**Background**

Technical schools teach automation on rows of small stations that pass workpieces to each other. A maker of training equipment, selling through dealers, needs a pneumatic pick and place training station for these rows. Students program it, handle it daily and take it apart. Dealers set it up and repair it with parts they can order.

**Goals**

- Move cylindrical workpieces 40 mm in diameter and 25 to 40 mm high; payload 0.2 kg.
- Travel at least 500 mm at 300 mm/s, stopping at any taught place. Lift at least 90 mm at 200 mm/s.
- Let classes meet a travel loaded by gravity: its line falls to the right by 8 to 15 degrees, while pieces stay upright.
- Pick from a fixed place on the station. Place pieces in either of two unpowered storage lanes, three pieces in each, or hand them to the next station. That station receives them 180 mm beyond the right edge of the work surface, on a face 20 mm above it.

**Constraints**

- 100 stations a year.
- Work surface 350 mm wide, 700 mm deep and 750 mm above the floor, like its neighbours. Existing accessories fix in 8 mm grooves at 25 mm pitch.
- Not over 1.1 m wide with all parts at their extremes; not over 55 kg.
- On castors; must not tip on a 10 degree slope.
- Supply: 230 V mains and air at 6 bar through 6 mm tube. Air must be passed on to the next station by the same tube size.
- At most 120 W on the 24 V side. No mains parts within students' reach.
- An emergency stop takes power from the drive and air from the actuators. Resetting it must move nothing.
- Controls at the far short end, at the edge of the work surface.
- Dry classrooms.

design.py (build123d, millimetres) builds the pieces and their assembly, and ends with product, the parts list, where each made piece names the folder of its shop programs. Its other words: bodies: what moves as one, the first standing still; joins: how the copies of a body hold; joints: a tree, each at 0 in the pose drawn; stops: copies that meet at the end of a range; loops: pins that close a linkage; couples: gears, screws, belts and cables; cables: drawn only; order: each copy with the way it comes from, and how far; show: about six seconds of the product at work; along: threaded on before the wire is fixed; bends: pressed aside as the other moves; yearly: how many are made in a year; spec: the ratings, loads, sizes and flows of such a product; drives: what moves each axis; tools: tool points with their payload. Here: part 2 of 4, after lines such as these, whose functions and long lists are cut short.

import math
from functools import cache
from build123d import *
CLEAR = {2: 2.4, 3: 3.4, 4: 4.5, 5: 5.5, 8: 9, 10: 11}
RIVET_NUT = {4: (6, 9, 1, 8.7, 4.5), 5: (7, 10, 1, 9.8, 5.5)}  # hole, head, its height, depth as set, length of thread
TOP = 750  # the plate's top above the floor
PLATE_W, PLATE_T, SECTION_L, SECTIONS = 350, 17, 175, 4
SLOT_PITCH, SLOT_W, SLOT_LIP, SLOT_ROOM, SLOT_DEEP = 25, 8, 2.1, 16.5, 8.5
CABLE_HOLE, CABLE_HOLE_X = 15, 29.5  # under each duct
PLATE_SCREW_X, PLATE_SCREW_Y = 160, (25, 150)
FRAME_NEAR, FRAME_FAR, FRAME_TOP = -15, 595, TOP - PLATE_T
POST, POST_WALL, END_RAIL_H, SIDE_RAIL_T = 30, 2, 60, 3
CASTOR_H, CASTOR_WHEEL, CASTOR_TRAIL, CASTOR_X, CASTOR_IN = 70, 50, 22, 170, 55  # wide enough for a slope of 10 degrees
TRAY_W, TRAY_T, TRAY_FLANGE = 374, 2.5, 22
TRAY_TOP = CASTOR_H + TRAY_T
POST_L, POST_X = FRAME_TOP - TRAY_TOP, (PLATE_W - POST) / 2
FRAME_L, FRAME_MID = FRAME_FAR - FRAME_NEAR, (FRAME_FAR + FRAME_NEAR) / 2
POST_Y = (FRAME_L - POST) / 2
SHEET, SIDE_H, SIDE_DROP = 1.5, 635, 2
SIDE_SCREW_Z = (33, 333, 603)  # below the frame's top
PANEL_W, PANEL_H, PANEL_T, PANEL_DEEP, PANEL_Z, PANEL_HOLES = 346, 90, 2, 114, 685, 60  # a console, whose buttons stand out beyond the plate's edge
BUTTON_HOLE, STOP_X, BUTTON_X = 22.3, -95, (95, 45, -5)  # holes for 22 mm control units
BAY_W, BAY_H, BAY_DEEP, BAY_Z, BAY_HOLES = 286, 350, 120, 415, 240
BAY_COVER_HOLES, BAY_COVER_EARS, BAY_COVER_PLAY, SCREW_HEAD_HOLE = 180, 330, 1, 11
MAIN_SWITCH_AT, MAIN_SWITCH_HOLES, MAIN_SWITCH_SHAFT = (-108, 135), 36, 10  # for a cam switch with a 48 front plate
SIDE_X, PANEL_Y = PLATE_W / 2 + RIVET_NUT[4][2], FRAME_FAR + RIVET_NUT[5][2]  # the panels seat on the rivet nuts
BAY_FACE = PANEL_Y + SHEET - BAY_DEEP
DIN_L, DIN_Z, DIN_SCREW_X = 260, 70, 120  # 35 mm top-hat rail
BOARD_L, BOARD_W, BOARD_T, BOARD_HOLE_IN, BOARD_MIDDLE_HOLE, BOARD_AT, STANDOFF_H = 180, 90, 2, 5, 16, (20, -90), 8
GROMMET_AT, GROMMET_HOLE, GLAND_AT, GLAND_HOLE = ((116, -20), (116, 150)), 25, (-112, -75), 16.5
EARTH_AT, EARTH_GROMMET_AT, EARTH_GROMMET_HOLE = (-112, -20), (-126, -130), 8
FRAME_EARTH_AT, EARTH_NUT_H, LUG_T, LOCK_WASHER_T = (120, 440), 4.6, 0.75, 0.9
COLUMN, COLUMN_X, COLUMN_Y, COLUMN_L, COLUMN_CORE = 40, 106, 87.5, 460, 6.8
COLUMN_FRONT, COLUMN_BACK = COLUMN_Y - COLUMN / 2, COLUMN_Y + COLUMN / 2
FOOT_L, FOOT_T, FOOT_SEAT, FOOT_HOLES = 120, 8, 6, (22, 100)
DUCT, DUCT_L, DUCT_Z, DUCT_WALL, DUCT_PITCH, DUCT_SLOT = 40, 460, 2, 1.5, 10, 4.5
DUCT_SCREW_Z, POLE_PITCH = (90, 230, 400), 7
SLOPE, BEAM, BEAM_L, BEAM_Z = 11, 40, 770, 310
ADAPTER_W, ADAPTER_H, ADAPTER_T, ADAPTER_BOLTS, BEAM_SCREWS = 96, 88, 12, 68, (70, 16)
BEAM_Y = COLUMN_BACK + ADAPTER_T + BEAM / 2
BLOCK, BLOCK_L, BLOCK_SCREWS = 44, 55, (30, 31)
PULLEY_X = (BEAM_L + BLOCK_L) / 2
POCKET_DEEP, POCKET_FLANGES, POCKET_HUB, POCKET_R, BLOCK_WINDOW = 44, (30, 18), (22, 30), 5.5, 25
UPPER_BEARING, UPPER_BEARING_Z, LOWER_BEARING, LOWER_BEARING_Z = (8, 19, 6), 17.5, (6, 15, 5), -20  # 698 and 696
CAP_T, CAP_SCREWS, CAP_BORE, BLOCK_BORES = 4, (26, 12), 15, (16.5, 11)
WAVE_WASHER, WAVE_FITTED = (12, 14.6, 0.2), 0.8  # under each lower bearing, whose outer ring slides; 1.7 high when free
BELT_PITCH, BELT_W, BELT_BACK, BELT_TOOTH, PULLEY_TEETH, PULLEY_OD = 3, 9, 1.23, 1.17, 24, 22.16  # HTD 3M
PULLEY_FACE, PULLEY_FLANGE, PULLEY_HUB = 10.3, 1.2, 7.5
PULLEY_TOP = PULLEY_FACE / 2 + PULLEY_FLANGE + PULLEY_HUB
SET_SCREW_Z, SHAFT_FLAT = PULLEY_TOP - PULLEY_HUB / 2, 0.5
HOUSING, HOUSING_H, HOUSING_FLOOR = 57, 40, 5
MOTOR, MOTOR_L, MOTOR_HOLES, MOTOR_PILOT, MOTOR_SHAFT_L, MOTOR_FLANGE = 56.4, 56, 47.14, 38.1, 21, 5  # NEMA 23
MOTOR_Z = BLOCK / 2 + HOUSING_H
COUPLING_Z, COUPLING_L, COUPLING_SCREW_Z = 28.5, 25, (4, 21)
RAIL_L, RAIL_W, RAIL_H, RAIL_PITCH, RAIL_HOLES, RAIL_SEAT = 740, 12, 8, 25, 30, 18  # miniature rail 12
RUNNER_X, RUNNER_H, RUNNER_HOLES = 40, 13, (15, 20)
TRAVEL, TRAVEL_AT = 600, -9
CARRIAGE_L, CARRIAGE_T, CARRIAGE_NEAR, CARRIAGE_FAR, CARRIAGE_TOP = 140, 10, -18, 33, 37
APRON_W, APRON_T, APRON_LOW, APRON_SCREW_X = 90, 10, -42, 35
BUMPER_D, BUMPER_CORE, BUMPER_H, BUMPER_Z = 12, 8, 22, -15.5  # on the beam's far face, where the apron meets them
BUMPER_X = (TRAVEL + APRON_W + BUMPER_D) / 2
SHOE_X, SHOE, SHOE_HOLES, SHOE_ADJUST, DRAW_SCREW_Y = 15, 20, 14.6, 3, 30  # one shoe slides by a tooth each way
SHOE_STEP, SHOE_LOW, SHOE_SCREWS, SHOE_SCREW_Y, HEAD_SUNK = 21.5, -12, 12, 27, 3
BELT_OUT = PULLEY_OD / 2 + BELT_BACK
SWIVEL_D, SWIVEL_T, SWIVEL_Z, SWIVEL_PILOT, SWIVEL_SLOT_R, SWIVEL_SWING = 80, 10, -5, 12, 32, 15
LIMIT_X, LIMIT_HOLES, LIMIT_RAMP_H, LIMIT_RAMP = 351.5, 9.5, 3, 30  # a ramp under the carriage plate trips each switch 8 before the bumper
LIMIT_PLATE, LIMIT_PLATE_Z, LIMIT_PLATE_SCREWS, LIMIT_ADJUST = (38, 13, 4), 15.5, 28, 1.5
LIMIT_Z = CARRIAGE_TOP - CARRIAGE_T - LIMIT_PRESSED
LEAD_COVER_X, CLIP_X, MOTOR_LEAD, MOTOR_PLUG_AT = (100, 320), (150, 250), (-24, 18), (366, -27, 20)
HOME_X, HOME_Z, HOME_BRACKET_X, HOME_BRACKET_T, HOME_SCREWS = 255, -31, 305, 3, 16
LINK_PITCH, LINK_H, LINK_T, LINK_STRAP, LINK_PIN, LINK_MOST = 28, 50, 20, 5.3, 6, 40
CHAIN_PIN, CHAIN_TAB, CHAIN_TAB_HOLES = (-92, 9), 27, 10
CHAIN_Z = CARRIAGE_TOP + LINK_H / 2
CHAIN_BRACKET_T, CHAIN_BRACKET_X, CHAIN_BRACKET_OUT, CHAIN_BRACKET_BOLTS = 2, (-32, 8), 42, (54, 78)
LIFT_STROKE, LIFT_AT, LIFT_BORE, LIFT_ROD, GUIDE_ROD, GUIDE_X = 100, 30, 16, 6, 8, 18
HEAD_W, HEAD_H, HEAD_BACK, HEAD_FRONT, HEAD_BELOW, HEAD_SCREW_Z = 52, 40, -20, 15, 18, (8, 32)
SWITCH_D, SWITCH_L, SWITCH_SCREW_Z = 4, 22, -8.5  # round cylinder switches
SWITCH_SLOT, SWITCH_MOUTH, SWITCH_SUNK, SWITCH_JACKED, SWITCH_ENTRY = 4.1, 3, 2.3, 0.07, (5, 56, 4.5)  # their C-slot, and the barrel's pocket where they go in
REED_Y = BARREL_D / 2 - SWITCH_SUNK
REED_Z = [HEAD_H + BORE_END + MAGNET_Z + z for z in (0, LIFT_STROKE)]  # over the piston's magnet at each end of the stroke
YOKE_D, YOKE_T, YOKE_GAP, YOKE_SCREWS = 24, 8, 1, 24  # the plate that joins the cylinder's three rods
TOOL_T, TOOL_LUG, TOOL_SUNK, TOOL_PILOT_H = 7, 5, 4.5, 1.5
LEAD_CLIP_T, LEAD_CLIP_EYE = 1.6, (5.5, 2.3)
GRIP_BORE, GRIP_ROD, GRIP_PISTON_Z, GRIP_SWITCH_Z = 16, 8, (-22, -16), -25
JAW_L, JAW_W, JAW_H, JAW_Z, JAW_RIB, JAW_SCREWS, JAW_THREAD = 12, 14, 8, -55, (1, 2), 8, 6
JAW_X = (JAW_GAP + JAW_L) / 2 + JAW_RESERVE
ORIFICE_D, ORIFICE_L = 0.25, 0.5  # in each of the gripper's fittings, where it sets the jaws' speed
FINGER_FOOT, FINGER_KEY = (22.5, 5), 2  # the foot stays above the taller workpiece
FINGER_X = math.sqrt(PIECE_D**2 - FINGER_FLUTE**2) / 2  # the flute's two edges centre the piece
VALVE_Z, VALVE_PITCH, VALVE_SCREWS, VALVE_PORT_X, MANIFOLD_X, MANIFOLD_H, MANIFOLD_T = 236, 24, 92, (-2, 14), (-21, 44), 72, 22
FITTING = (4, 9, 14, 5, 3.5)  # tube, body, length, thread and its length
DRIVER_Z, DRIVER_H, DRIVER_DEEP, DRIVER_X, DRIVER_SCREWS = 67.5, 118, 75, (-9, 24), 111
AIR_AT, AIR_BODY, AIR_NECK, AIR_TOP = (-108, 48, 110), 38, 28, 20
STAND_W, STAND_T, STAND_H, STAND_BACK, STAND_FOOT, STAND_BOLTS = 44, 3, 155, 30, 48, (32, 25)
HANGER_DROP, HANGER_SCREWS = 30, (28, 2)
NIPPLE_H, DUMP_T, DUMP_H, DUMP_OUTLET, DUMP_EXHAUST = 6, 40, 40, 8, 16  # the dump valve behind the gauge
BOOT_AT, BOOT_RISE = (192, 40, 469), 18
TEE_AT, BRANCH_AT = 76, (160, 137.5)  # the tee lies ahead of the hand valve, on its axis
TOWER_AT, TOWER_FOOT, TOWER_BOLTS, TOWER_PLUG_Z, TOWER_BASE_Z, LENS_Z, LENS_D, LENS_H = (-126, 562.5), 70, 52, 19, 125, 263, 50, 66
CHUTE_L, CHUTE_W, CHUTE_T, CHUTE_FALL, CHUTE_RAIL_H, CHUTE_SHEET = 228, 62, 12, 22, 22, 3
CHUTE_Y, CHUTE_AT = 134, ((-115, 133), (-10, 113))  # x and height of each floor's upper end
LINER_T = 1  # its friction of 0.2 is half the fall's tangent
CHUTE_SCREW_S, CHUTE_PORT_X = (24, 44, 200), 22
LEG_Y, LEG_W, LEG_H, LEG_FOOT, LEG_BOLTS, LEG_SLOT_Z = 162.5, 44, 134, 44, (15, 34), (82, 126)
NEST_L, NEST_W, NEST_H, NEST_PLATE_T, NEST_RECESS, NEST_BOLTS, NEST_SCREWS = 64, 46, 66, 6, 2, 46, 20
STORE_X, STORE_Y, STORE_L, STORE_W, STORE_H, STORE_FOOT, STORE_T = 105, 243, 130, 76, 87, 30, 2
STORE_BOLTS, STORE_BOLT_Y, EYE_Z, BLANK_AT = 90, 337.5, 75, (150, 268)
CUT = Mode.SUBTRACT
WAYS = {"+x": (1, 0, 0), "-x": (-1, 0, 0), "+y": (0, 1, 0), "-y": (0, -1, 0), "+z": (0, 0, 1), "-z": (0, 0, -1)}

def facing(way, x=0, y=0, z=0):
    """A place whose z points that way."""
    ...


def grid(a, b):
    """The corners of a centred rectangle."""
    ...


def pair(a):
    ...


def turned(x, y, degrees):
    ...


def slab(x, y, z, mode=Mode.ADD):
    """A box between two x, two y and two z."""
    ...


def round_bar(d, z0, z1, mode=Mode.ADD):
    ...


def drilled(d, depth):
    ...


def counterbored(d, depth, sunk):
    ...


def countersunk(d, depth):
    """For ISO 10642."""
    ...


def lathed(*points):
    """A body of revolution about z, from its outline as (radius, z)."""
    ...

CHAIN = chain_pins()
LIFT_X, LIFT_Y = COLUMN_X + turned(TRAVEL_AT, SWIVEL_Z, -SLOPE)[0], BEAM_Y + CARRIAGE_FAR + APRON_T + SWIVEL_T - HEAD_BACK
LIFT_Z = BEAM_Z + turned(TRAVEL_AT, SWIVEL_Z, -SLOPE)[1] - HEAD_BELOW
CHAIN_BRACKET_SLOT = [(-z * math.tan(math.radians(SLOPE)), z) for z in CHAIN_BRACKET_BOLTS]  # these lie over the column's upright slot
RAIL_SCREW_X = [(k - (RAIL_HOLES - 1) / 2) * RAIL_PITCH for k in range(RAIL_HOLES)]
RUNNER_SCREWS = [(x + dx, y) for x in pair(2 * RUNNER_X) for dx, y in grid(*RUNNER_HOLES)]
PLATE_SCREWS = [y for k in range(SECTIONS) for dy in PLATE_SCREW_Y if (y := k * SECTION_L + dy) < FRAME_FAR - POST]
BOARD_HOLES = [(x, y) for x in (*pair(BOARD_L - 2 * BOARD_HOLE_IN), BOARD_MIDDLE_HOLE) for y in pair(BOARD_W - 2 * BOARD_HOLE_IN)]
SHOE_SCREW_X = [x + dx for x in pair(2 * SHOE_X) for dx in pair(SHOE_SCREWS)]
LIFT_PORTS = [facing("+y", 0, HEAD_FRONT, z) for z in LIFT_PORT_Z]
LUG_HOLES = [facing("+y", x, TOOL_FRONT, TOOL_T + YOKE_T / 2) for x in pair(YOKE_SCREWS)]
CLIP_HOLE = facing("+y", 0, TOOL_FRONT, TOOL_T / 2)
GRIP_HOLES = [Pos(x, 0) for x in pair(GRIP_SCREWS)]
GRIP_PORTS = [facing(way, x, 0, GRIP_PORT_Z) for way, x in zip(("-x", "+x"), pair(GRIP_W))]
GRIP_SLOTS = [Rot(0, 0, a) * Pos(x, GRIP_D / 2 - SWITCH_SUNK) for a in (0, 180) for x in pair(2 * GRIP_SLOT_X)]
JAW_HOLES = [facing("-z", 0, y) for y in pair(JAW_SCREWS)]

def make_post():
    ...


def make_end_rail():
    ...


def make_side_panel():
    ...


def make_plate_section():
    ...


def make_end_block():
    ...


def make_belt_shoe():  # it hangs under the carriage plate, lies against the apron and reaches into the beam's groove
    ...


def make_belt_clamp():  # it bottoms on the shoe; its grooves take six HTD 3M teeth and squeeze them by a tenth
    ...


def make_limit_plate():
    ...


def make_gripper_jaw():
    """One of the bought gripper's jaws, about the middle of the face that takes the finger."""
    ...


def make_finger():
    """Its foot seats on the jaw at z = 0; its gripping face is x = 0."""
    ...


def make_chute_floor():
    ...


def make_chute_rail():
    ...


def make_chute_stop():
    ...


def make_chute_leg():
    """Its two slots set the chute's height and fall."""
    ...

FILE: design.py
# Standard parts


@cache
def screw(standard, d, length):
    """A hexagon socket screw: ISO4762 cap, ISO7380 button, ISO10642 countersunk or ISO4026 set."""
    r, tip = d / 2, [(0, -length), (0.38 * d, -length), (d / 2, 0.12 * d - length)]
    cap, key = {2: (1.9, 1.5), 3: (2.75, 2.5), 4: (3.5, 3), 5: (4.25, 4), 8: (6.5, 6)}[d]
    head = {"ISO4762": [(r, 0), (cap, 0), (cap, 0.9 * d), (0.9 * cap, d), (0, d)],
            "ISO7380": [(r, 0), (0.95 * d, 0), (0.95 * d, 0.08 * d), (0.74 * d, 0.35 * d), (0.42 * d, 0.55 * d), (0, 0.55 * d)],
            "ISO10642": [(r, -0.62 * d), (1.12 * d, 0), (0, 0)],
            "ISO4026": [(r, 0), (0, 0)]}[standard]
    with BuildPart() as part:
        add(lathed(*tip, *head))
        with BuildSketch(Plane.XY.offset(head[-1][1])):
            RegularPolygon(key / 2 if standard == "ISO4762" else 0.25 * d + 0.05 * d * (standard != "ISO4026"), 6, major_radius=False)
        extrude(amount=-0.4 * d, mode=CUT)
    return part.part


@cache
def nut(d, flats, high):
    with BuildPart() as part:
        with BuildSketch():
            RegularPolygon(flats / 2, 6, major_radius=False)
            Circle(d / 2, mode=CUT)
        extrude(amount=high)
    return part.part


@cache
def ring(bore, outside, high):
    with BuildPart() as part:
        round_bar(outside, 0, high)
        round_bar(bore, 0, high, CUT)
    return part.part


@cache
def disc(d, high):
    with BuildPart() as part:
        round_bar(d, 0, high)
    return part.part


@cache
def pin(d, length):
    return lathed((0, 0), (0.4 * d, 0), (d / 2, 0.1 * d), (d / 2, length - 0.1 * d), (0.4 * d, length), (0, length))


def make_wave_washer():  # three waves, at its fitted height
    bore, outside, t = WAVE_WASHER
    wave = (WAVE_FITTED - t) / 2
    rims = [Edge.make_spline([(*turned(d / 2, 0, a), wave + wave * math.cos(math.radians(3 * a))) for a in range(0, 360, 10)], periodic=True) for d in (bore, outside)]
    with BuildPart() as washer:
        extrude(Face.make_surface_from_curves(*rims), amount=t, dir=(0, 0, 1))
    return washer.part


@cache
def hammer_nut(d):
    """For an 8 mm groove along x; the lips' underside is z = 0."""
    with BuildPart() as part:
        with BuildSketch(Plane.YZ):
            Polygon((-8, 0), (-8, -2.4), (-6.2, -4.2), (6.2, -4.2), (8, -2.4), (8, 0), (3.9, 0), (3.9, 1.6), (-3.9, 1.6), (-3.9, 0), align=None)
        extrude(amount=3.9, both=True)
        round_bar(d, -5, 2, CUT)
    return part.part


@cache
def lock_nut(d, flats, high, over_insert):
    with BuildPart() as part:
        add(nut(d, flats, high))
        add(ring(d, 0.93 * flats, over_insert))
    return part.part


@cache
def rivet_nut(d):
    """As set in a post's wall, whose face is z = 0."""
    hole, head, proud, deep, threaded = RIVET_NUT[d]
    r, neck, collar = hole / 2, d / 2 + 0.3, 0.675 * hole
    return lathed((neck, proud), (head / 2, proud), (head / 2, 0), (r, 0), (r, -POST_WALL), (collar, -POST_WALL), (collar, -POST_WALL - 1), (r, -POST_WALL - 1),
                  (r, -deep), (d / 2, -deep), (d / 2, threaded - deep), (neck, threaded - deep))


def ribbed_stem(hole, length):
    """A plastic stem whose three ribs bite in that hole."""
    round_bar(hole - 0.4, -length, 0)
    for k in (1, 2, 3):
        round_bar(hole + 0.08, -k * length / 4 - 1, -k * length / 4)


def make_castor_fork():
    axle = CASTOR_WHEEL / 2 - CASTOR_H
    with BuildPart() as fork:
        round_bar(36, -6, 0)
        round_bar(10, 0, 15)
        for side in (-1, 1):
            with BuildSketch(Plane.XZ.offset(side * 12)):
                Polygon((-11, -5), (CASTOR_TRAIL - 7, axle - 4), (CASTOR_TRAIL, axle - 8), (CASTOR_TRAIL + 8, axle), (11, -5), align=None)
            extrude(amount=1, both=True)
        with Locations(facing("+y", CASTOR_TRAIL, 0, axle)):
            round_bar(6, -15, 15)
    return fork.part


def make_castor_brake():
    with BuildPart() as pedal:
        with BuildSketch(Plane.XZ):
            Polygon((8, -15), (36, -16), (46, -22), (59, -22), (59, -20), (47, -20), (37, -14), (8, -13), align=None)
        extrude(amount=11, both=True)
    return pedal.part


def make_castor_wheel():
    half = [(3.1, 10.8), (7, 10.8), (7, 4.5), (18.5, 4.5), (18.5, 9), (22.5, 9), (CASTOR_WHEEL / 2, 6)]
    return lathed(*[(r, -z) for r, z in half], *half[::-1])


def make_button_body():
    with BuildPart() as body:
        round_bar(29.5, 0, 11)
        round_bar(22, -16, 0)
        round_bar(22.5, 6, 11, CUT)
    return body.part


def make_button_contacts():
    with BuildPart() as block:
        slab((-15, 15), (-19, 19), (-48, -16))
        round_bar(29, -16, -PANEL_T)
        round_bar(22, -16, -PANEL_T, CUT)
    return block.part


def make_stop_head():
    return lathed((0, 6), (11, 6), (11, 20), (20, 22), (20, 33), (14, 38), (0, 39))


def make_din_rail():
    with BuildPart() as rail:
        with BuildSketch(Plane.YZ):
            half = [(13.5, 0), (13.5, 6.5), (17.5, 6.5), (17.5, 7.5), (12.5, 7.5), (12.5, 1)]
            Polygon(*half, *[(-y, z) for y, z in half[::-1]], align=None)
        extrude(amount=DIN_L / 2, both=True)
        with Locations(*[(x, 0, 1) for x in pair(2 * DIN_SCREW_X)]):
            drilled(CLEAR[4], 1)
    return rail.part


def din_unit(wide, high, deep, shoulder):
    """A case that clips on the rail, with shrouded terminals on its two shoulders."""
    with BuildPart() as unit:
        slab(pair(wide), pair(high), (2, deep - shoulder))
        slab(pair(wide), pair(high - 30), (deep - shoulder, deep))
        slab(pair(wide), pair(35), (2, 7.5), CUT)
        slab(pair(wide), (-17.5, -16.5), (2, 6.5))
        slab(pair(wide), (16.5, 17.5), (2, 6.5))
        with Locations((0, 0, deep - shoulder)):
            with GridLocations(9, high - 15, int(wide // 9), 2):
                drilled(4.5, 5)
    return unit.part


def grommet(hole, bore):
    r = hole / 2
    return lathed((bore / 2, -SHEET - 2.5), (r + 2.5, -SHEET - 2.5), (r + 2.5, -SHEET), (r, -SHEET), (r, 0), (r + 1.2, 0), (r, 2.5), (bore / 2, 2.5))


def make_main_switch():  # behind the cover
    with BuildPart() as body:
        with BuildSketch():
            RectangleRounded(43, 43, 4)
        extrude(amount=-29.6)
        drilled(6, 6)
        with Locations(*grid(MAIN_SWITCH_HOLES, MAIN_SWITCH_HOLES)):
            drilled(4, 12)
        with Locations(*[facing("-z", x, y, -29.6) for x, y in grid(24, 12)]):  # its terminals
            drilled(4.5, 5)
    return body.part


def make_main_switch_front():
    with BuildPart() as front:
        with BuildSketch():
            RectangleRounded(48, 48, 3)
        extrude(amount=5)
        with Locations(*[(x, y, 5) for x, y in grid(MAIN_SWITCH_HOLES, MAIN_SWITCH_HOLES)]):
            countersunk(4, 5)
        round_bar(6, -7, 0)
        round_bar(29, 5, 9)
        with BuildSketch(Plane.XY.offset(9)):  # the knob's grip
            SlotOverall(34, 8, rotation=30)
        extrude(amount=16)
    return front.part


def make_gland():
    with BuildPart() as gland:
        add(nut(16, 19, 3.5))
        add(lathed((3.5, -8), (8, -8), (8, 5.5), (10.6, 5.5), (10.6, 19), (7.6, 25), (3.5, 25)))
    return gland.part


def make_flange_nut():
    with BuildPart() as flange_nut:
        add(nut(4, 7, EARTH_NUT_H))
        add(ring(4, 10, 0.8))
    return flange_nut.part


def make_ring_terminal():
    with BuildPart() as terminal:
        add(ring(4.3, 8, LUG_T))
        slab((3, 7), pair(2.8), (0, LUG_T))
        with Locations(facing("+x", 6.2, 0, 1.65)):
            add(ring(1.8, 3.3, 4.8))
    return terminal.part


def make_mains_plug():  # CEE 7/7
    with BuildPart() as plug:
        add(lathed((0, 0), (18.3, 0), (18.3, 20), (12, 36), (6, 42), (5.5, 58), (0, 58)))
        with Locations(*[(0, y) for y in pair(19)]):
            round_bar(4.8, -19, 0)
    return plug.part


def make_column_cap():
    with BuildPart() as cap:
        with BuildSketch():
            RectangleRounded(COLUMN, COLUMN, 3)
        extrude(amount=3)
        ribbed_stem(COLUMN_CORE, 10)
    return cap.part


def make_cable_bush():
    with BuildPart() as bush:
        round_bar(CABLE_HOLE + 3, 0, 1.2)
        ribbed_stem(CABLE_HOLE, PLATE_T)
        round_bar(CABLE_HOLE - 2.6, -PLATE_T, 1.2, CUT)
    return bush.part


def make_block_plug():
    with BuildPart() as plug:
        round_bar(BLOCK_WINDOW + 5, 0, 1.5)
        ribbed_stem(BLOCK_WINDOW, 9)
        round_bar(BLOCK_WINDOW - 3, -9, 0, CUT)
    return plug.part


def make_chute_liner():
    with BuildPart() as liner:
        slab(pair(CHUTE_W), (0, CHUTE_L), (0, LINER_T))
    return liner.part


def make_lead_clip():  # about its screw
    with BuildPart() as clip:
        slab(pair(6), (-3.5, LEAD_CLIP_EYE[0]), (0, LEAD_CLIP_T))
        round_bar(3.2, 0, LEAD_CLIP_T, CUT)
        with Locations(facing("+x", 0, *LEAD_CLIP_EYE)):
            round_bar(2 * LEAD_CLIP_EYE[1], -3, 3)
            round_bar(3, -3, 3, CUT)
    return clip.part


def make_splice_boot():
    return lathed((0, 30), (3, 30), (3, 3), (5, 0), (7, 0), (7, 16), (5, 42), (2, 58), (0, 59))


def make_lead_cover():  # in the groove under the beam
    with BuildPart() as cover:
        slab(LEAD_COVER_X, pair(RAIL_W), (-2.6, 0))
        slab(LEAD_COVER_X, pair(6), (-2, 0), CUT)
    return cover.part


def make_cable_clip():  # about the motor's cable
    with BuildPart() as clip:
        slab(pair(12), (3, 4), (-9, 1))
        with Locations(facing("+x", -3)):
            add(ring(4.4, 6.6, 6))
    return clip.part


def make_motor_plug():
    with BuildPart() as plug:
        Box(20, 9, 8)
        slab((-6, 2), pair(3), (4, 5.5))  # its catch
    return plug.part


def make_duct():
    """Its back lies on x = 0, its slotted walls reach along +x."""
    wall, count = DUCT_WALL, DUCT_L // DUCT_PITCH
    with BuildPart() as duct:
        with BuildSketch():
            half = [(0, DUCT / 2), (DUCT - 7, DUCT / 2), (DUCT - 6, DUCT / 2 - wall), (DUCT - wall, DUCT / 2 - wall), (DUCT - wall, DUCT / 2 - 2 * wall), (DUCT - 7.5, DUCT / 2 - 2 * wall), (DUCT - 8, DUCT / 2 - wall), (2, DUCT / 2 - wall)]
            Polygon(*half[::-1], *[(x, -y) for x, y in half], align=None)
        extrude(amount=DUCT_L, dir=(0, 0, 1))
        with BuildSketch(Plane.XZ):
            with Locations((DUCT - 11, DUCT_L / 2)):
                with GridLocations(1, DUCT_PITCH, 1, count - 1):
                    Rectangle(24, DUCT_SLOT)
            with Locations((8, DUCT_L / 2)):
                with GridLocations(1, DUCT_PITCH, 1, count - 1):
                    Rectangle(3, 2)
        extrude(amount=DUCT, both=True, mode=CUT)
        with Locations(*[facing("+x", 2, 0, z - DUCT_Z) for z in DUCT_SCREW_Z]):
            drilled(CLEAR[4], 2)
    return duct.part


def make_duct_lid():
    with BuildPart() as lid:
        slab((DUCT - 6, DUCT), pair(DUCT), (0, DUCT_L))
        slab((DUCT - 6, DUCT - DUCT_WALL), pair(DUCT - 2 * DUCT_WALL), (0, DUCT_L), CUT)
    return lid.part


def make_terminal_strip():
    with BuildPart() as strip:
        slab((2, 4), pair(18), (-6, 6))
        slab((2, 16), pair(18), (6, 96))
        with Locations(facing("+x", 4)):
            drilled(CLEAR[4], 2)
        with Locations(facing("+x", 16, 0, 51)):
            with GridLocations(POLE_PITCH, 10, 12, 2):
                drilled(3.5, 4)
    return strip.part


def rail_section(play):
    half = [(RAIL_W / 2 + play, -play), (RAIL_W / 2 + play, 3.6), (5 + play, 4.6), (5 + play, 5.4), (RAIL_W / 2 + play, 6.4), (RAIL_W / 2 + play, RAIL_H + play)]
    with BuildSketch(Plane.YZ) as section:
        Polygon(*half, *[(-y, z) for y, z in half[::-1]], align=None)
    return section.sketch


def make_rail():
    with BuildPart() as rail:
        extrude(rail_section(0), amount=RAIL_L / 2, both=True)
        with Locations(*[(x, 0, RAIL_H) for x in RAIL_SCREW_X]):
            counterbored(3, RAIL_H, 4.5)
    return rail.part


def make_runner():
    with BuildPart() as runner:
        slab(pair(21.7), pair(27), (3, RUNNER_H))
        slab(pair(34.7), pair(26), (3, RUNNER_H - 0.5))  # end caps with wipers
        extrude(rail_section(0.05), amount=20, both=True, mode=CUT)
        with Locations(*[(x, y, RUNNER_H) for x, y in grid(*RUNNER_HOLES)]):
            drilled(3, 3.5)
    return runner.part


def make_pulley():
    with BuildPart() as pulley:
        with BuildSketch():
            Circle(PULLEY_OD / 2)
            with PolarLocations(PULLEY_OD / 2, PULLEY_TEETH, start_angle=180 / PULLEY_TEETH):
                Rectangle(2.56, 2, mode=CUT)
        extrude(amount=PULLEY_FACE / 2, both=True)
        for side in (-1, 1):
            round_bar(26, side * PULLEY_FACE / 2, side * (PULLEY_FACE / 2 + PULLEY_FLANGE))
        round_bar(16, PULLEY_TOP - PULLEY_HUB, PULLEY_TOP)
        round_bar(UPPER_BEARING[0], -PULLEY_TOP, PULLEY_TOP, CUT)
        with Locations(facing("-x", -8, 0, SET_SCREW_Z)):
            drilled(4, 8)
    return pulley.part


def make_belt():  # it is cut from the roll and its ends meet between the two shoes; drawn closed
    run, wrap, r = 2 * PULLEY_X, PULLEY_TEETH * BELT_PITCH / 2, PULLEY_OD / 2

    def point(s, deep):
        side, s = (1, s) if s < run + wrap else (-1, s - run - wrap)
        x, y = turned(0, r - deep, -180 * max(s - run, 0) / wrap)
        return side * (x + min(s, run) - PULLEY_X), side * y

    tooth = ((-0.95, 0), (-0.5, BELT_TOOTH), (0.5, BELT_TOOTH), (0.95, 0))
    inside = Wire.make_polygon([point((k + 0.5) * BELT_PITCH + s, deep) for k in range(round(2 * (run + wrap) / BELT_PITCH)) for s, deep in tooth])
    return Solid.extrude(Pos(0, 0, -BELT_W / 2) * Face(SlotCenterToCenter(run, 2 * BELT_OUT).wire(), [inside]), (0, 0, BELT_W))


def make_coupling():
    with BuildPart() as coupling:
        add(ring(UPPER_BEARING[0], 19, COUPLING_L))
        for z in (8, COUPLING_L - 8.6):
            with Locations((0, 0, z)):
                add(ring(12, 19, 0.6), mode=CUT)
        with Locations(*[facing("-x", -9.5, 0, z) for z in COUPLING_SCREW_Z]):
            drilled(4, 9.5)
    return coupling.part


def motor_slice(z0, z1, notched=True):
    with BuildSketch(Plane.XY.offset(z0)) as section:
        Rectangle(MOTOR, MOTOR)
        chamfer(section.vertices(), 4)
        with Locations(*grid(MOTOR_HOLES, MOTOR_HOLES)):
            Circle(2.55, mode=CUT)
        if notched:
            with Locations(*grid(MOTOR, MOTOR)):
                RectangleRounded(19, 19, 4.5, mode=CUT)
    return section.sketch, z1 - z0


def make_motor_flange():
    with BuildPart() as flange:
        extrude(*motor_slice(0, MOTOR_FLANGE, notched=False))
        extrude(*motor_slice(MOTOR_FLANGE, 13))
        round_bar(MOTOR_PILOT, -1.6, 0)
        round_bar(8.1, -1.6, 13, CUT)
    return flange.part


def make_motor_stator():
    with BuildPart() as stator:
        extrude(*motor_slice(13, MOTOR_L - 14))
        round_bar(33, 13, MOTOR_L, CUT)
    return stator.part


def make_motor_end():
    with BuildPart() as end:
        extrude(*motor_slice(MOTOR_L - 14, MOTOR_L))
        round_bar(8.1, MOTOR_L - 14, MOTOR_L - 3, CUT)
        slab((4, 16), (-MOTOR / 2 - 3, 1 - MOTOR / 2), (MOTOR_L - 12, MOTOR_L - 6))  # the leads' outlet
    return end.part


def make_motor_rotor():
    with BuildPart() as rotor:
        round_bar(8, -MOTOR_SHAFT_L, MOTOR_L - 3.2)
        round_bar(32.4, 13.2, MOTOR_L - 14.2)
        slab((-4, SHAFT_FLAT - 4), pair(8), (-MOTOR_SHAFT_L, -6), CUT)
    return rotor.part


def make_limit_switch():
    with BuildPart() as case:
        slab(pair(19.8), (-2.9, 7.3), pair(6.4))
        for x in (-8, 0.8, 8):
            slab((x - 0.25, x + 0.25), (-9.3, 0), pair(3.2))
        with Locations(*[(x, 0, 3.2) for x in pair(LIMIT_HOLES)]):
            drilled(2.35, 6.4)
    return case.part


def make_limit_lever():
    with BuildPart() as lever:
        slab((-9, -7), (7.3, 7.8), pair(3.6))
        with Locations(Pos(-8.6, 7.6) * Rot(0, 0, 12.5)):
            slab((0, 16.5), pair(0.3), pair(3.6))
            slab((15, 17), (0, 3.4), pair(3.6))
            with Locations((16, 3.4)):
                Cylinder(2.4, 3)
    return lever.part


def barrel_sensor(d, front, back):
    """A threaded sensor whose face lies front above its seat."""
    with BuildPart() as sensor:
        round_bar(d, -back, front)
        round_bar(d - 3, -back - 6, -back)
    return sensor.part


def link_body(x0, x1):
    """A link's closed outer wall and its inner crossbar."""
    slab((x0, x1), (-0.1 - LINK_T / 2, -1.6 - LINK_T / 2), pair(LINK_H))
    slab(((x0 + x1) / 2 - 6, (x0 + x1) / 2 + 6), (LINK_T / 2 - 2, LINK_T / 2), pair(LINK_H - 2 * LINK_STRAP))


def link_straps(x0, x1, eye=None, stud=None):
    """The upper and lower strap: whole from x0 to x1, an outer cheek with a hole at eye, an inner cheek with a pin at stud."""
    for side in (-1, 1):
        inner, middle, outer = (side * (LINK_H / 2 - z) for z in (LINK_STRAP, LINK_STRAP / 2, 0))
        slab((x0, x1), (-1 - LINK_T / 2, LINK_T / 2), (inner, outer))
        if eye is not None:
            slab((eye, x0), pair(LINK_T), (middle + side * 0.1, outer))
            with Locations((eye, 0)):
                round_bar(LINK_T, middle + side * 0.1, outer)
                round_bar(LINK_PIN + 0.2, inner, outer, CUT)
        if stud is not None:
            slab((x1, stud), pair(LINK_T), (inner, middle - side * 0.1))
            with Locations((stud, 0)):
                round_bar(LINK_T, inner, middle - side * 0.1)
                round_bar(LINK_PIN, inner, outer)


LINK_CHEEK = LINK_T / 2 + 1.5


def make_chain_link():
    with BuildPart() as link:
        link_straps(LINK_CHEEK, LINK_PITCH - LINK_CHEEK, eye=0, stud=LINK_PITCH)
        link_body(0.6, LINK_PITCH - 0.6)
    return link.part


def chain_end(side):
    """An end piece, which reaches from its pin toward that side; its lower strap runs on as a tab."""
    with BuildPart() as end:
        link_straps(*sorted((side * LINK_CHEEK, side * 18)), **{"eye" if side > 0 else "stud": 0})
        link_body(*sorted((side * 0.6, side * 18)))
        slab((side * 18, side * (CHAIN_TAB + 5)), pair(LINK_T), (-LINK_H / 2, 3 - LINK_H / 2))
        with Locations(*[(side * CHAIN_TAB, y, 3 - LINK_H / 2) for y in pair(CHAIN_TAB_HOLES)]):
            drilled(CLEAR[3], 3)
    return end.part


def push_in(tube, body, length, thread=5, thread_l=4):
    """A straight push-in fitting; its hexagon seats on z = 0."""
    with BuildPart() as fitting:
        add(nut(tube, body, 3))
        round_bar(body - 0.4, 0, length - 2)
        round_bar(body - 2, length - 2, length)
        round_bar(thread, -thread_l, 0)
        round_bar(tube, 1.5, length, CUT)
        round_bar(tube - 1.5, -thread_l, 1.5, CUT)
    return fitting.part


def make_gripper_fitting():  # with an orifice in the end of its stud
    with BuildPart() as fitting:
        add(push_in(*FITTING))
        with Locations((0, 0, -FITTING[4])):
            add(ring(ORIFICE_D, FITTING[0], ORIFICE_L))
    return fitting.part


def make_throttle():  # a swivel elbow whose needle screw meters the air in as well as out
    with BuildPart() as throttle:
        add(nut(2.5, 8, 3))
        round_bar(5, -4, 0)
        round_bar(9, 3, 16)
        round_bar(5, 16, 22)
        with Locations(facing("+x", 0, 0, 10)):
            round_bar(9, 0, 18)
            round_bar(4, 6, 18, CUT)
            round_bar(2.5, 0, 6, CUT)
        round_bar(2.5, -4, 11, CUT)
    return throttle.part


def make_cylinder_switch():  # its lead leaves toward +z; its screw bears on the slot's floor and jacks it against the lips
    with BuildPart() as switch:
        with Locations((0, SWITCH_JACKED)):
            Cylinder(SWITCH_D / 2, SWITCH_L)
        slab(pair(SWITCH_MOUTH - 0.2), (0, SWITCH_SUNK), pair(SWITCH_L))
        with Locations(facing("+y", 0, SWITCH_SUNK, SWITCH_SCREW_Z)):
            drilled(2, 2 * SWITCH_SUNK)
    return switch.part


def make_manifold():
    """On the column's face, which is y = 0."""
    with BuildPart() as manifold:
        slab(MANIFOLD_X, (-MANIFOLD_T, -4), pair(MANIFOLD_H))
        chamfer(manifold.edges().filter_by(Axis.Z).group_by(Axis.Y)[0], 1.5)
        with Locations(facing("-z", 11, -13, -MANIFOLD_H / 2)):
            drilled(9.73, 8)  # G1/8 supply port
            drilled(7, MANIFOLD_H - 6)
    return manifold.part


def make_manifold_foot():
    with BuildPart() as foot:
        with BuildSketch(Plane.XZ):
            SlotOverall(VALVE_SCREWS + 16, 30, rotation=90)
            with Locations(*[(0, z) for z in pair(VALVE_SCREWS)]):
                Circle(CLEAR[4] / 2, mode=CUT)
        extrude(amount=4)
    return foot.part


def make_silencer():
    return lathed((0, 0), (6, 0), (6, 2.5), (4.5, 3), (3.5, 6), (0, 6))


def make_valve():
    with BuildPart() as valve:
        slab((MANIFOLD_X[0] + 11, MANIFOLD_X[1] - 4), (-MANIFOLD_T - 26, -MANIFOLD_T), pair(VALVE_PITCH - 2))
        with Locations(*[facing("-y", x, -MANIFOLD_T - 26) for x in VALVE_PORT_X]):
            drilled(5, 6)
    return valve.part


def make_solenoid():
    with BuildPart() as solenoid:
        slab((MANIFOLD_X[0], MANIFOLD_X[0] + 11), (-MANIFOLD_T - 28, -MANIFOLD_T), pair(VALVE_PITCH - 0.5))
    return solenoid.part


def slotted_head(d):
    """What stands out of a bought unit's own screw."""
    with BuildPart() as head:
        round_bar(d, 0, 1)
        slab(pair(d), pair(d / 6), (0.4, 1), CUT)
    return head.part


def make_driver_case():
    """On the column's face, which is y = 0."""
    left, right = DRIVER_X
    with BuildPart() as case:
        slab(DRIVER_X, (-3, 0), pair(DRIVER_H))
        slab((left, right - 12), (-DRIVER_DEEP, 0), pair(DRIVER_H - 16))
        slab((right - 12, right), (-DRIVER_DEEP, 0), pair(DRIVER_H))
        for k in range(6):  # the heat sink's fins
            slab((right - 7, right), (-9 - 11 * k, -16 - 11 * k), pair(DRIVER_H), CUT)
        for z in ((-46, -10), (-6, 26)):  # fields for the rating plate and the tables
            slab((left, left + 0.4), (-48, -7), z, CUT)
        with Locations(*[facing("-y", 0, -3, z) for z in pair(DRIVER_SCREWS)]):
            drilled(CLEAR[4], 3)
    return case.part


def make_driver_plug():
    with BuildPart() as plug:
        slab(pair(14), (-15, 0), pair(31))
        with Locations(facing("-y", 2, -15), facing("-x", -7, -9)):
            with GridLocations(5.08, 1, 6, 1):
                drilled(3, 4)
    return plug.part


def make_driver_switches():
    with BuildPart() as bank:
        slab(pair(10), (-3, 0), pair(20))
    return bank.part


def make_regulator():
    """About the crossing of its G1/4 ports."""
    half = AIR_BODY / 2
    with BuildPart() as body:
        Box(AIR_BODY, AIR_BODY, 2 * AIR_TOP)
        chamfer(body.edges().filter_by(Axis.Z), 7)
        round_bar(34, -28, 0)
        round_bar(AIR_NECK, 0, 32)
        with Locations(facing("-x", -half), facing("+x", half)):
            drilled(13.16, 9)
            drilled(6, half)
        with Locations(facing("-y", 0, -half)):
            drilled(9.73, 9)  # G1/8
            drilled(3, half)
    return body.part


def make_regulator_knob():
    with BuildPart() as knob:
        with BuildSketch():
            Circle(13.5)
            with PolarLocations(13.9, 12):
                Circle(1.2, mode=CUT)
        extrude(amount=27)
        add(lathed((0, 27), (12.6, 27), (11.5, 29), (0, 29)))
    return knob.part


def make_regulator_collar():
    with BuildPart() as collar:
        with BuildSketch():
            RegularPolygon(18, 12)
            Circle(AIR_NECK / 2, mode=CUT)
        extrude(amount=8)
    return collar.part


def make_bowl():
    return lathed((13, 0), (15, 0), (14.5, -38), (11, -44), (2, -44), (2, -42), (10, -42), (12.5, -37))


def make_filter():
    return lathed((0, 0), (9, 0), (9, -14), (11.5, -16), (11.5, -18), (0, -18))


def make_drain():
    return lathed((1, 0), (5, 0), (5, -6), (3.5, -7), (3.5, -18), (1, -18))


def make_gauge_case():
    return lathed((0, -8), (4.865, -8), (4.865, 0), (7, 0), (7, 8), (18.5, 8), (20, 10), (20, 32), (18, 32), (18, 28), (0, 28))


def make_gauge_dial():
    with BuildPart() as dial:
        round_bar(36, 28, 29)
        with BuildSketch(Plane.XY.offset(29)):
            with PolarLocations(15, 11, start_angle=-135, angular_range=270, endpoint=True):
                Rectangle(3, 0.6)
        extrude(amount=-0.3, mode=CUT)
    return dial.part


def make_gauge_pointer():
    with BuildPart() as pointer:
        with BuildSketch(Plane.XY.offset(29)):
            Polygon((-6, -1.3), (15, -0.3), (15, 0.3), (-6, 1.3), align=None, rotation=135)
            Circle(2.2)
        extrude(amount=1)
    return pointer.part


def make_hand_valve():
    """Along z from its G1/4 stud; its knob is toward +x."""
    with BuildPart() as valve:
        add(nut(6, 17, 6))
        add(lathed((3, -8), (6.58, -8), (6.58, 6), (10, 6), (10, 38), (7, 40), (7, 47), (3, 47)))
        slab((-12, 11), pair(18), (16, 36))
        round_bar(6, -8, 47, CUT)
    return valve.part


def make_hand_valve_knob():
    with BuildPart() as knob:
        round_bar(17, 0, 9)
        slab(pair(17), pair(7), (9, 19))
    return knob.part


def make_nipple():
    with BuildPart() as nipple:
        add(nut(6, 17, NIPPLE_H))
        round_bar(13.16, -8, 0)  # G1/4
        round_bar(9.73, NIPPLE_H, NIPPLE_H + 7)  # G1/8
        round_bar(6, -8, NIPPLE_H + 7, CUT)
    return nipple.part


def make_dump_valve():  # about its G1/8 supply port, and open to its outlet as when it has current
    with BuildPart() as valve:
        slab((-14, 30), pair(DUMP_T), (0, DUMP_H))
        with Locations(facing("-z"), (DUMP_OUTLET, 0, DUMP_H)):
            drilled(9.73, 8)
            drilled(5, DUMP_H / 2)
        slab((-2.5, DUMP_OUTLET + 2.5), pair(5), [DUMP_H / 2 + z for z in pair(5)], CUT)
        with Locations(facing("-z", DUMP_EXHAUST)):
            drilled(9.73, 8)
    return valve.part


def make_dump_coil():  # with the pilot block, and its plug turned down
    with BuildPart() as coil:
        slab((30, 68), pair(DUMP_T - 0.5), (0.5, DUMP_H - 0.5))
        slab((43, 68), (-35, 0), (5.5, DUMP_H - 5.5))
        with Locations(facing("+x", 68, 0, DUMP_H / 2)):
            round_bar(12, 0, 4)
    return coil.part

def make_tee():
    with BuildPart() as tee:
        for mouth, length in ((facing("+z", z=-7), 26), (facing("-z", z=-7), 10), (facing("+x", z=-7), 22)):
            with Locations(mouth):
                round_bar(12, 0, length)
                round_bar(8, length, length + 1)
                round_bar(11, length + 1, length + 2.5)  # the release collar
        with Locations(facing("+x", z=-7)):
            round_bar(6, 0, 25, CUT)
        round_bar(6, -20, 22, CUT)
    return tee.part


def make_branch_coupling():  # a self-sealing socket that feeds the next station
    with BuildPart() as coupling:
        round_bar(5, -6, 0)
        add(nut(5, 14, 4))
        round_bar(13, 0, 30)
        with Locations(facing("-y", 0, 0, 11)):
            round_bar(12, 0, 20)
            round_bar(6, 0, 20, CUT)
        round_bar(6, 11, 30, CUT)
    return coupling.part


def make_tower_foot():
    with BuildPart() as foot:
        add(lathed((7, 0), (TOWER_FOOT / 2, 0), (TOWER_FOOT / 2, 4), (TOWER_FOOT / 2 - 2, 6), (11.5, 6), (11.5, 35), (7, 35)))
        with Locations(*[(x, 0, 6) for x in pair(TOWER_BOLTS)]):
            countersunk(5, 6)
        with Locations(facing("+x", 11.5, 0, TOWER_PLUG_Z)):
            drilled(10, 6)
    return foot.part


def make_tower_plug():
    with BuildPart() as plug:
        round_bar(10, -4, 0)
        add(lathed((0, 0), (8, 0), (8, 14), (5, 22), (0, 22)))
    return plug.part


def make_tower_base():
    z = TOWER_BASE_Z
    return lathed((7, z - 16), (13, z - 16), (15, z - 2), (25, z), (27, z + 3), (26, LENS_Z), (23, LENS_Z), (24, z + 4), (7, z + 2))


def make_lens():
    r = LENS_D / 2
    ribs = [p for k in range(1, 6) for z in [k * LENS_H / 6] for p in ((r, z - 0.5), (r - 0.4, z), (r, z + 0.5))]
    return lathed((r - 2, 0), (r, 0), *ribs, (r, LENS_H), (r - 2, LENS_H))


def make_tower_lamps():
    return lathed((0, 0), (23, 0), (23, 2), (9, 2), (9, 3 * LENS_H), (0, 3 * LENS_H))


def make_tower_cap():
    return lathed((0, 0), (LENS_D / 2, 0), (LENS_D / 2, 4), (LENS_D / 2 - 4, 7), (0, 7))


# Where everything stands


def upright(x, y, z, toward):
    """A place for something drawn flat that stands with its y up and its z toward that side."""
    return Plane((x, y, z), x_dir=Vector(0, 0, 1).cross(Vector(WAYS[toward])), z_dir=WAYS[toward]).location


HALF_TURN, QUARTER_TURN = Rot(0, 0, 180), Rot(0, 0, 90)
PLATE = Pos(0, 0, TOP)
PANEL, BAY = upright(0, PANEL_Y + PANEL_DEEP - PANEL_T, PANEL_Z, "+y"), upright(0, BAY_FACE, BAY_Z, "+y")
BAY_COVER = BAY * Pos(0, 0, BAY_DEEP)
MAIN_SWITCH = BAY_COVER * Pos(MAIN_SWITCH_AT)
BUTTONS = [PANEL * Pos(x, 0, PANEL_T) for x in (STOP_X, *BUTTON_X)]
BOARD = BAY * Pos(*BOARD_AT, STANDOFF_H - SHEET)
EARTH_STUDS = [BAY * Pos(EARTH_AT), Pos(*FRAME_EARTH_AT, TRAY_TOP), BAY_COVER * facing("-z", *EARTH_AT)]
EARTH_LUGS = [EARTH_STUDS[stud] * Pos(0, 0, EARTH_NUT_H + k * LUG_T) * Rot(0, 0, turn) for stud, k, turn in ((0, 0, 0), (0, 1, 180), (0, 2, 90), (1, 0, 90), (2, 0, 90))]
GLAND = BAY * facing("-z", *GLAND_AT, -SHEET)
MAINS_PLUG = facing("-y", 0, 150, 18.3)
FOOT = PLATE * Pos(COLUMN_X, COLUMN_Y)
DUCTS = [FOOT * Rot(0, 0, a) * Pos(COLUMN / 2, 0, DUCT_Z) for a in (180, 0)]
VALVES, DRIVER = (PLATE * Pos(COLUMN_X, COLUMN_FRONT, z) for z in (VALVE_Z, DRIVER_Z))
ADAPTER = PLATE * upright(COLUMN_X, COLUMN_BACK, BEAM_Z, "+y")
AXIS = PLATE * Pos(COLUMN_X, BEAM_Y, BEAM_Z) * Rot(0, SLOPE, 0)
DRIVE_END, IDLER_END = ENDS = [AXIS * Rot(0, 0, a) * Pos(PULLEY_X, 0) for a in (0, 180)]
HOUSING_AT, MOTOR_AT = DRIVE_END * Pos(0, 0, BLOCK / 2), DRIVE_END * Pos(0, 0, MOTOR_Z)
LIMIT_PLATES = [AXIS * upright(x, BEAM / 2, LIMIT_PLATE_Z, "+y") for x in pair(2 * LIMIT_X)]
LIMIT_Y = BEAM / 2 + LIMIT_PLATE[2] + 3.2
LIMITS = [AXIS * upright(x, LIMIT_Y, LIMIT_Z, toward) for x, toward in zip(pair(2 * LIMIT_X), ("+y", "-y"))]
MOTOR_PLUG = AXIS * Pos(MOTOR_PLUG_AT)
BUMPERS = [AXIS * facing("+y", x, BEAM / 2, BUMPER_Z) for x in pair(2 * BUMPER_X)]
HOME_BRACKET, HOME = AXIS * upright(HOME_BRACKET_X, -BEAM / 2, 0, "-y"), AXIS * facing("+y", HOME_X, -BEAM / 2, HOME_Z)
CARRIAGE = AXIS * Pos(TRAVEL_AT, 0)
LINKS = [AXIS * Pos(x, y, CHAIN_Z) * Rot(0, 0, heading) for x, y, heading in CHAIN]
MOVING_END = CARRIAGE * Pos(*CHAIN_PIN, CHAIN_Z) * HALF_TURN
LIFT = PLATE * Pos(LIFT_X, LIFT_Y, LIFT_Z)
SWIVEL = LIFT * upright(0, HEAD_BACK - SWIVEL_T, HEAD_BELOW, "-y")
THROTTLES = [LIFT * at * Rot(0, 0, a) for at, a in zip(LIFT_PORTS, (0, -90))]
YOKE = LIFT * Pos(0, 0, -YOKE_GAP - LIFT_AT)
GRIP = YOKE * Pos(0, 0, -YOKE_T - TOOL_T)
REEDS = [LIFT * Pos(0, REED_Y, z) * Rot(0, a, 0) for z, a in zip(REED_Z, (0, 180))]
GRIP_SWITCH, LEAD_CLIP = GRIP * GRIP_SLOTS[1] * Pos(0, 0, GRIP_SWITCH_Z), GRIP * CLIP_HOLE
GRIP_ENDS = [GRIP * at for at in GRIP_PORTS]
JAWS = [GRIP * Rot(0, 0, a) * Pos(-JAW_X, 0, JAW_Z) for a in (0, 180)]
FINGERS = [GRIP * Rot(0, 0, a) * Pos(-FINGER_X, 0, JAW_Z) for a in (0, 180)]
AIR, STAND = PLATE * Pos(*AIR_AT), PLATE * Pos(*AIR_AT[:2])
GAUGE, HAND_VALVE, NIPPLE = AIR * facing("-y", 0, -AIR_BODY / 2), AIR * facing("-x", -AIR_BODY / 2), AIR * facing("+x", AIR_BODY / 2)
DUMP = NIPPLE * Pos(0, 0, NIPPLE_H) * Rot(0, 0, -90)
OUTLET, BOOT = DUMP * Pos(DUMP_OUTLET, 0, DUMP_H), PLATE * Pos(*BOOT_AT) * Rot(0, 90 - BOOT_RISE, 0)
TEE, BRANCH, TOWER = HAND_VALVE * Pos(0, 0, TEE_AT) * HALF_TURN, PLATE * Pos(*BRANCH_AT) * Rot(0, 0, 30), PLATE * Pos(*TOWER_AT)
INLET = VALVES * facing("-z", 11, -13, -MANIFOLD_H / 2)
VALVE_PORTS = [VALVES * facing("-y", x, -MANIFOLD_T - 26, z) for z in pair(VALVE_PITCH) for x in VALVE_PORT_X]
CHUTES = [PLATE * Pos(x, CHUTE_Y, z) * Rot(-CHUTE_FALL, 0, 0) for x, z in CHUTE_AT]
LEGS = [PLATE * Pos(x - CHUTE_W / 2 - CHUTE_SHEET, LEG_Y) for x, z in CHUTE_AT]
NEST, STORE = PLATE * Pos(LIFT_X, LIFT_Y), PLATE * Pos(STORE_X, STORE_Y)
EYE = PLATE * facing("-y", LIFT_X, STORE_Y, EYE_Z)
BOW = [PLATE * Plane(at, x_dir=Vector(heading).cross(Vector(0, 0, 1)), z_dir=heading).location  # where the four air tubes lie side by side
       for at, heading in (((127, -76, 268), (3, -7, 7)), ((141, -87, 292), (5, 2, 9)), ((152, -66, 309), (3, 9, 4)), ((158, -24, 322), (0, 9, 2)), ((151, 20, 336), (-3, 9, 3)))]
CHUTE_OUT = CHUTE_W / 2 + CHUTE_SHEET

# Screws: standard, thread, length, and the place of each. Those in the belt drive, carriage, lift and gripper are set with thread locker.
CAP, BUTTON, SUNK, GRUB = "ISO4762", "ISO7380", "ISO10642", "ISO4026"
SCREWS = {
    "Plate screw": (CAP, 5, 12, [facing("-z", x, y, FRAME_TOP - SIDE_RAIL_T) for x in pair(2 * PLATE_SCREW_X) for y in PLATE_SCREWS]),
    "Side screw": (BUTTON, 4, 12, [facing(way, x, FRAME_MID + y, FRAME_TOP - z) for way, x in zip(("-x", "+x"), pair(2 * (SIDE_X + SHEET))) for y in pair(2 * POST_Y) for z in SIDE_SCREW_Z]),
    "Panel screw": (BUTTON, 5, 16, [PANEL * Pos(x, y, 2 * PANEL_T - PANEL_DEEP) for x, y in grid(2 * POST_X, PANEL_HOLES)] + [BAY_COVER * Pos(x, y) for x, y in grid(2 * POST_X, BAY_HOLES)]),
    "Bay cover screw": (BUTTON, 5, 16, [BAY_COVER * Pos(x, y, SHEET) for x, y in grid(2 * POST_X, BAY_COVER_HOLES)]),
    "Main switch screw": (SUNK, 4, 16, [MAIN_SWITCH * Pos(x, y, SHEET + 5) for x, y in grid(MAIN_SWITCH_HOLES, MAIN_SWITCH_HOLES)]),
    "Hat rail screw": (BUTTON, 4, 8, [BAY * Pos(x, DIN_Z, 1) for x in pair(2 * DIN_SCREW_X)]),
    "Earth screw": (BUTTON, 4, 16, [at * facing("-z", z=-t) for at, t in zip(EARTH_STUDS, (SHEET, TRAY_T, SHEET))]),
    "Board screw": (BUTTON, 3, 6, [BOARD * Pos(x, y, BOARD_T) for x, y in BOARD_HOLES]),
    "Column bolt": (SUNK, 8, 25, [FOOT * facing("-z")]),
    "Foot screw": (SUNK, 5, 14, [FOOT * Pos(x, y, FOOT_T) for x, y in grid(*FOOT_HOLES)]),
    "Duct screw": (BUTTON, 4, 10, [at * facing("+x", 4 if z == DUCT_SCREW_Z[0] else 2, 0, z - DUCT_Z) for at in DUCTS for z in DUCT_SCREW_Z]),
    "Driver screw": (BUTTON, 4, 10, [DRIVER * facing("-y", 0, -3, z) for z in pair(DRIVER_SCREWS)]),
    "Valve screw": (BUTTON, 4, 10, [VALVES * facing("-y", 0, -4, z) for z in pair(VALVE_SCREWS)]),
    "Adapter bolt": (CAP, 5, 12, [ADAPTER * Pos(0, y, ADAPTER_T / 2) for y in pair(ADAPTER_BOLTS)]),
    "Beam screw": (CAP, 4, 12, [AXIS * facing("-y", x, -(BEAM + ADAPTER_T) / 2, z) for x, z in grid(*BEAM_SCREWS)]),
    "Rail screw": (CAP, 3, 10, [AXIS * Pos(x, 0, RAIL_SEAT + RAIL_H - 4.5) for x in RAIL_SCREW_X]),
    "Bumper screw": (CAP, 4, 30, [at * Pos(0, 0, BUMPER_H) for at in BUMPERS]),
    "Block screw": (CAP, 4, 60, [at * facing("+x", BLOCK_L / 2 - 5, y, z) for at in ENDS for y, z in grid(*BLOCK_SCREWS)]),
    "Pulley screw": (GRUB, 4, 4, [at * facing("-x", SHAFT_FLAT - UPPER_BEARING[0], 0, SET_SCREW_Z) for at in ENDS]),
    "Coupling screw": (GRUB, 4, 5, [DRIVE_END * facing("-x", SHAFT_FLAT - 9, 0, COUPLING_Z + z) for z in COUPLING_SCREW_Z]),
    "Bearing cap screw": (SUNK, 3, 10, [IDLER_END * Pos(x, y, BLOCK / 2 + CAP_T) for x, y in grid(*CAP_SCREWS)]),
    "Housing screw": (CAP, 3, 12, [HOUSING_AT * Pos(x, y, HOUSING_FLOOR) for x, y in grid(*CAP_SCREWS)]),
    "Motor screw": (CAP, 4, 12, [MOTOR_AT * Pos(x, y, MOTOR_FLANGE) for x, y in grid(MOTOR_HOLES, MOTOR_HOLES)]),
    "Limit screw": (CAP, 2, 10, [AXIS * facing("+y", x + dx, LIMIT_Y + 3.2, LIMIT_Z) for x in pair(2 * LIMIT_X) for dx in pair(LIMIT_HOLES)]),
    "Limit plate screw": (CAP, 3, 10, [at * Pos(x, 0, LIMIT_PLATE[2]) for at in LIMIT_PLATES for x in pair(LIMIT_PLATE_SCREWS)]),
    "Home screw": (BUTTON, 4, 8, [HOME_BRACKET * Pos(0, z, HOME_BRACKET_T) for z in pair(HOME_SCREWS)]),
    "Runner screw": (CAP, 3, 6, [CARRIAGE * Pos(x, y, CARRIAGE_TOP - HEAD_SUNK) for x, y in RUNNER_SCREWS]),
    "Apron screw": (CAP, 4, 12, [CARRIAGE * facing("+y", x, CARRIAGE_FAR + APRON_T - 5, CARRIAGE_TOP - CARRIAGE_T / 2) for x in (-APRON_SCREW_X, 0, APRON_SCREW_X)]),
    "Belt clamp screw": (CAP, 3, 20, [CARRIAGE * facing("+y", x, CARRIAGE_FAR - 6, z) for x, z in grid(2 * SHOE_X, SHOE_HOLES)]),
    "Shoe screw": (CAP, 3, 16, [CARRIAGE * Pos(x, SHOE_SCREW_Y, CARRIAGE_TOP - HEAD_SUNK) for x in SHOE_SCREW_X]),
    "Draw screw": (CAP, 3, 60, [CARRIAGE * facing("-x", -SHOE_X - SHOE / 2, DRAW_SCREW_Y)]),
    "Swivel screw": (CAP, 4, 16, [SWIVEL * facing("-z", x, 0, -SWIVEL_T) for x in pair(2 * SWIVEL_SLOT_R)]),
    "Chain bracket screw": (BUTTON, 4, 8, [AXIS * facing("-y", x, COLUMN_FRONT - BEAM_Y - CHAIN_BRACKET_T, z) for x, z in CHAIN_BRACKET_SLOT]),
    "Chain screw": (CAP, 3, 10, [at * Pos(x, y, 3 - LINK_H / 2) for at, x in ((MOVING_END, -CHAIN_TAB), (LINKS[-1], CHAIN_TAB)) for y in pair(CHAIN_TAB_HOLES)]),
    "Head screw": (CAP, 4, 12, [SWIVEL * Pos(x, z - HEAD_BELOW, -5) for x in pair(2 * GUIDE_X) for z in HEAD_SCREW_Z]),
    "Switch screw": (GRUB, 2, 4, [at * facing("+y", 0, 2.1, SWITCH_SCREW_Z) for at in (*REEDS, GRIP_SWITCH)]),
    "Lead clip screw": (BUTTON, 3, 6, [LEAD_CLIP * Pos(0, 0, LEAD_CLIP_T)]),
    "Tool plate screw": (CAP, 4, 12, [GRIP * at for at in LUG_HOLES]),
    "Gripper screw": (CAP, 4, 10, [GRIP * at * Pos(0, 0, TOOL_T - TOOL_SUNK) for at in GRIP_HOLES]),
    "Finger screw": (SUNK, 3, 10, [jaw * at * Pos(0, 0, FINGER_FOOT[1]) for jaw in JAWS for at in JAW_HOLES]),
    "Stand screw": (CAP, 5, 10, [STAND * Pos(x, 2 - y, STAND_T) for x, y in zip(pair(STAND_BOLTS[0]), pair(STAND_BOLTS[1]))]),
    "Hanger screw": (BUTTON, 4, 10, [AIR * facing("+y", x, STAND_BACK + STAND_T, HANGER_SCREWS[1]) for x in pair(HANGER_SCREWS[0])]),
    "Tower screw": (SUNK, 5, 12, [TOWER * Pos(x, 0, 6) for x in pair(TOWER_BOLTS)]),
    "Leg bolt": (CAP, 5, 10, [at * Pos(x, 0, CHUTE_SHEET) for at in LEGS for x in LEG_BOLTS]),
    "Leg screw": (BUTTON, 4, 12, [at * facing("-x", -CHUTE_OUT - CHUTE_SHEET, s, -CHUTE_T / 2) for at in CHUTES for s in CHUTE_SCREW_S[:2]]),
    "Chute screw": (BUTTON, 4, 10, [at * on for at in CHUTES for on in (facing("-x", -CHUTE_OUT, CHUTE_SCREW_S[2], -CHUTE_T / 2), *[facing("+x", CHUTE_OUT, s, -CHUTE_T / 2) for s in CHUTE_SCREW_S],
                                                                      *[facing("+y", x, CHUTE_L + CHUTE_SHEET, -CHUTE_T / 2) for x in pair(2 * CHUTE_PORT_X)])]),
    "Nest bolt": (CAP, 5, 16, [NEST * Pos(x, 0, 10) for x in pair(NEST_BOLTS)]),
    "Nest screw": (SUNK, 3, 12, [NEST * Pos(0, y, NEST_H + NEST_PLATE_T - NEST_RECESS) for y in pair(NEST_SCREWS)]),
    "Store bolt": (CAP, 5, 8, [STORE * Pos(x, STORE_BOLT_Y - STORE_Y, STORE_T) for x in pair(STORE_BOLTS)]),
}


def places(*names):
    return [at for name in names for at in SCREWS[name][3]]


def way(at, local=(0, 0, 1)):
    """Where a direction of that place points."""
    return [round(v, 6) for v in (at * Pos(*local)).position - at.position]


def spot(at, *local):
    return [round(v, 4) for v in (at * Pos(*local or (0, 0, 0))).position]


def column_nut(at):
    """In the column's slot, behind that screw."""
    out = Vector(way(at))
    return Plane(Vector(COLUMN_X, COLUMN_Y, at.position.Z) + out * (COLUMN / 2 - SLOT_LIP), x_dir=(0, 0, 1), z_dir=out).location


SIDE_NUTS = [at * Pos(0, 0, -SHEET - RIVET_NUT[4][2]) for at in places("Side screw")]
PANEL_NUTS = [facing("+y", at.position.X, FRAME_FAR, at.position.Z) for at in places("Panel screw", "Bay cover screw")]
PLATE_NUTS = [Pos(at.position.X, at.position.Y, TOP - SLOT_LIP) for at in (*places("Foot screw", "Stand screw", "Tower screw", "Leg bolt", "Nest bolt", "Store bolt"), BRANCH)]
COLUMN_NUTS = [column_nut(at) for at in places("Duct screw", "Driver screw", "Valve screw", "Chain bracket screw")]
ADAPTER_NUTS = [column_nut(at) for at in places("Adapter bolt")]


def bearing_rings(size):
    """A deep-groove bearing: its row of balls is drawn as a rib on the inner ring, which runs in the outer ring's track"""
    bore, outside, wide = size
    parting, play = (bore + 0.32 * (outside - bore)) / 2, 0.025
    row = [(parting, 0), (parting, 0.3 * wide), (parting + 0.6, 0.3 * wide), (parting + 0.6, 0.7 * wide), (parting, 0.7 * wide), (parting, wide)]
    track = [(r + play, z + math.copysign(play, z - wide / 2) * (0 < z < wide)) for r, z in row]
    return lathed(*row, (bore / 2, wide), (bore / 2, 0)), lathed((outside / 2, 0), (outside / 2, wide), *track[::-1])


if __name__ == "__main__":
    post, end_rail, side_panel, section, block, shoe, clamp = make_post(), make_end_rail(), make_side_panel(), make_plate_section(), make_end_block(), make_belt_shoe(), make_belt_clamp()
    jaw, finger, chute_floor, chute_rail, chute_stop, chute_leg = make_gripper_jaw(), make_finger(), make_chute_floor(), make_chute_rail(), make_chute_stop(), make_chute_leg()
    fork, wheel, brake, button, contacts, duct, lid = make_castor_fork(), make_castor_wheel(), make_castor_brake(), make_button_body(), make_button_contacts(), make_duct(), make_duct_lid()
    runner, pulley, link, throttle, lens = make_runner(), make_pulley(), make_chain_link(), make_throttle(), make_lens()
    limit_switch, limit_lever, valve, solenoid, silencer, driver_plug = make_limit_switch(), make_limit_lever(), make_valve(), make_solenoid(), make_silencer(), make_driver_plug()
    upper_inner, upper_outer = bearing_rings(UPPER_BEARING)
    lower_inner, lower_outer = bearing_rings(LOWER_BEARING)
    fitting, gripper_fitting, switch, strip = push_in(*FITTING), make_gripper_fitting(), make_cylinder_switch(), make_terminal_strip()
    limit_plate, block_plug, wave_washer, liner = make_limit_plate(), make_block_plug(), make_wave_washer(), make_chute_liner()
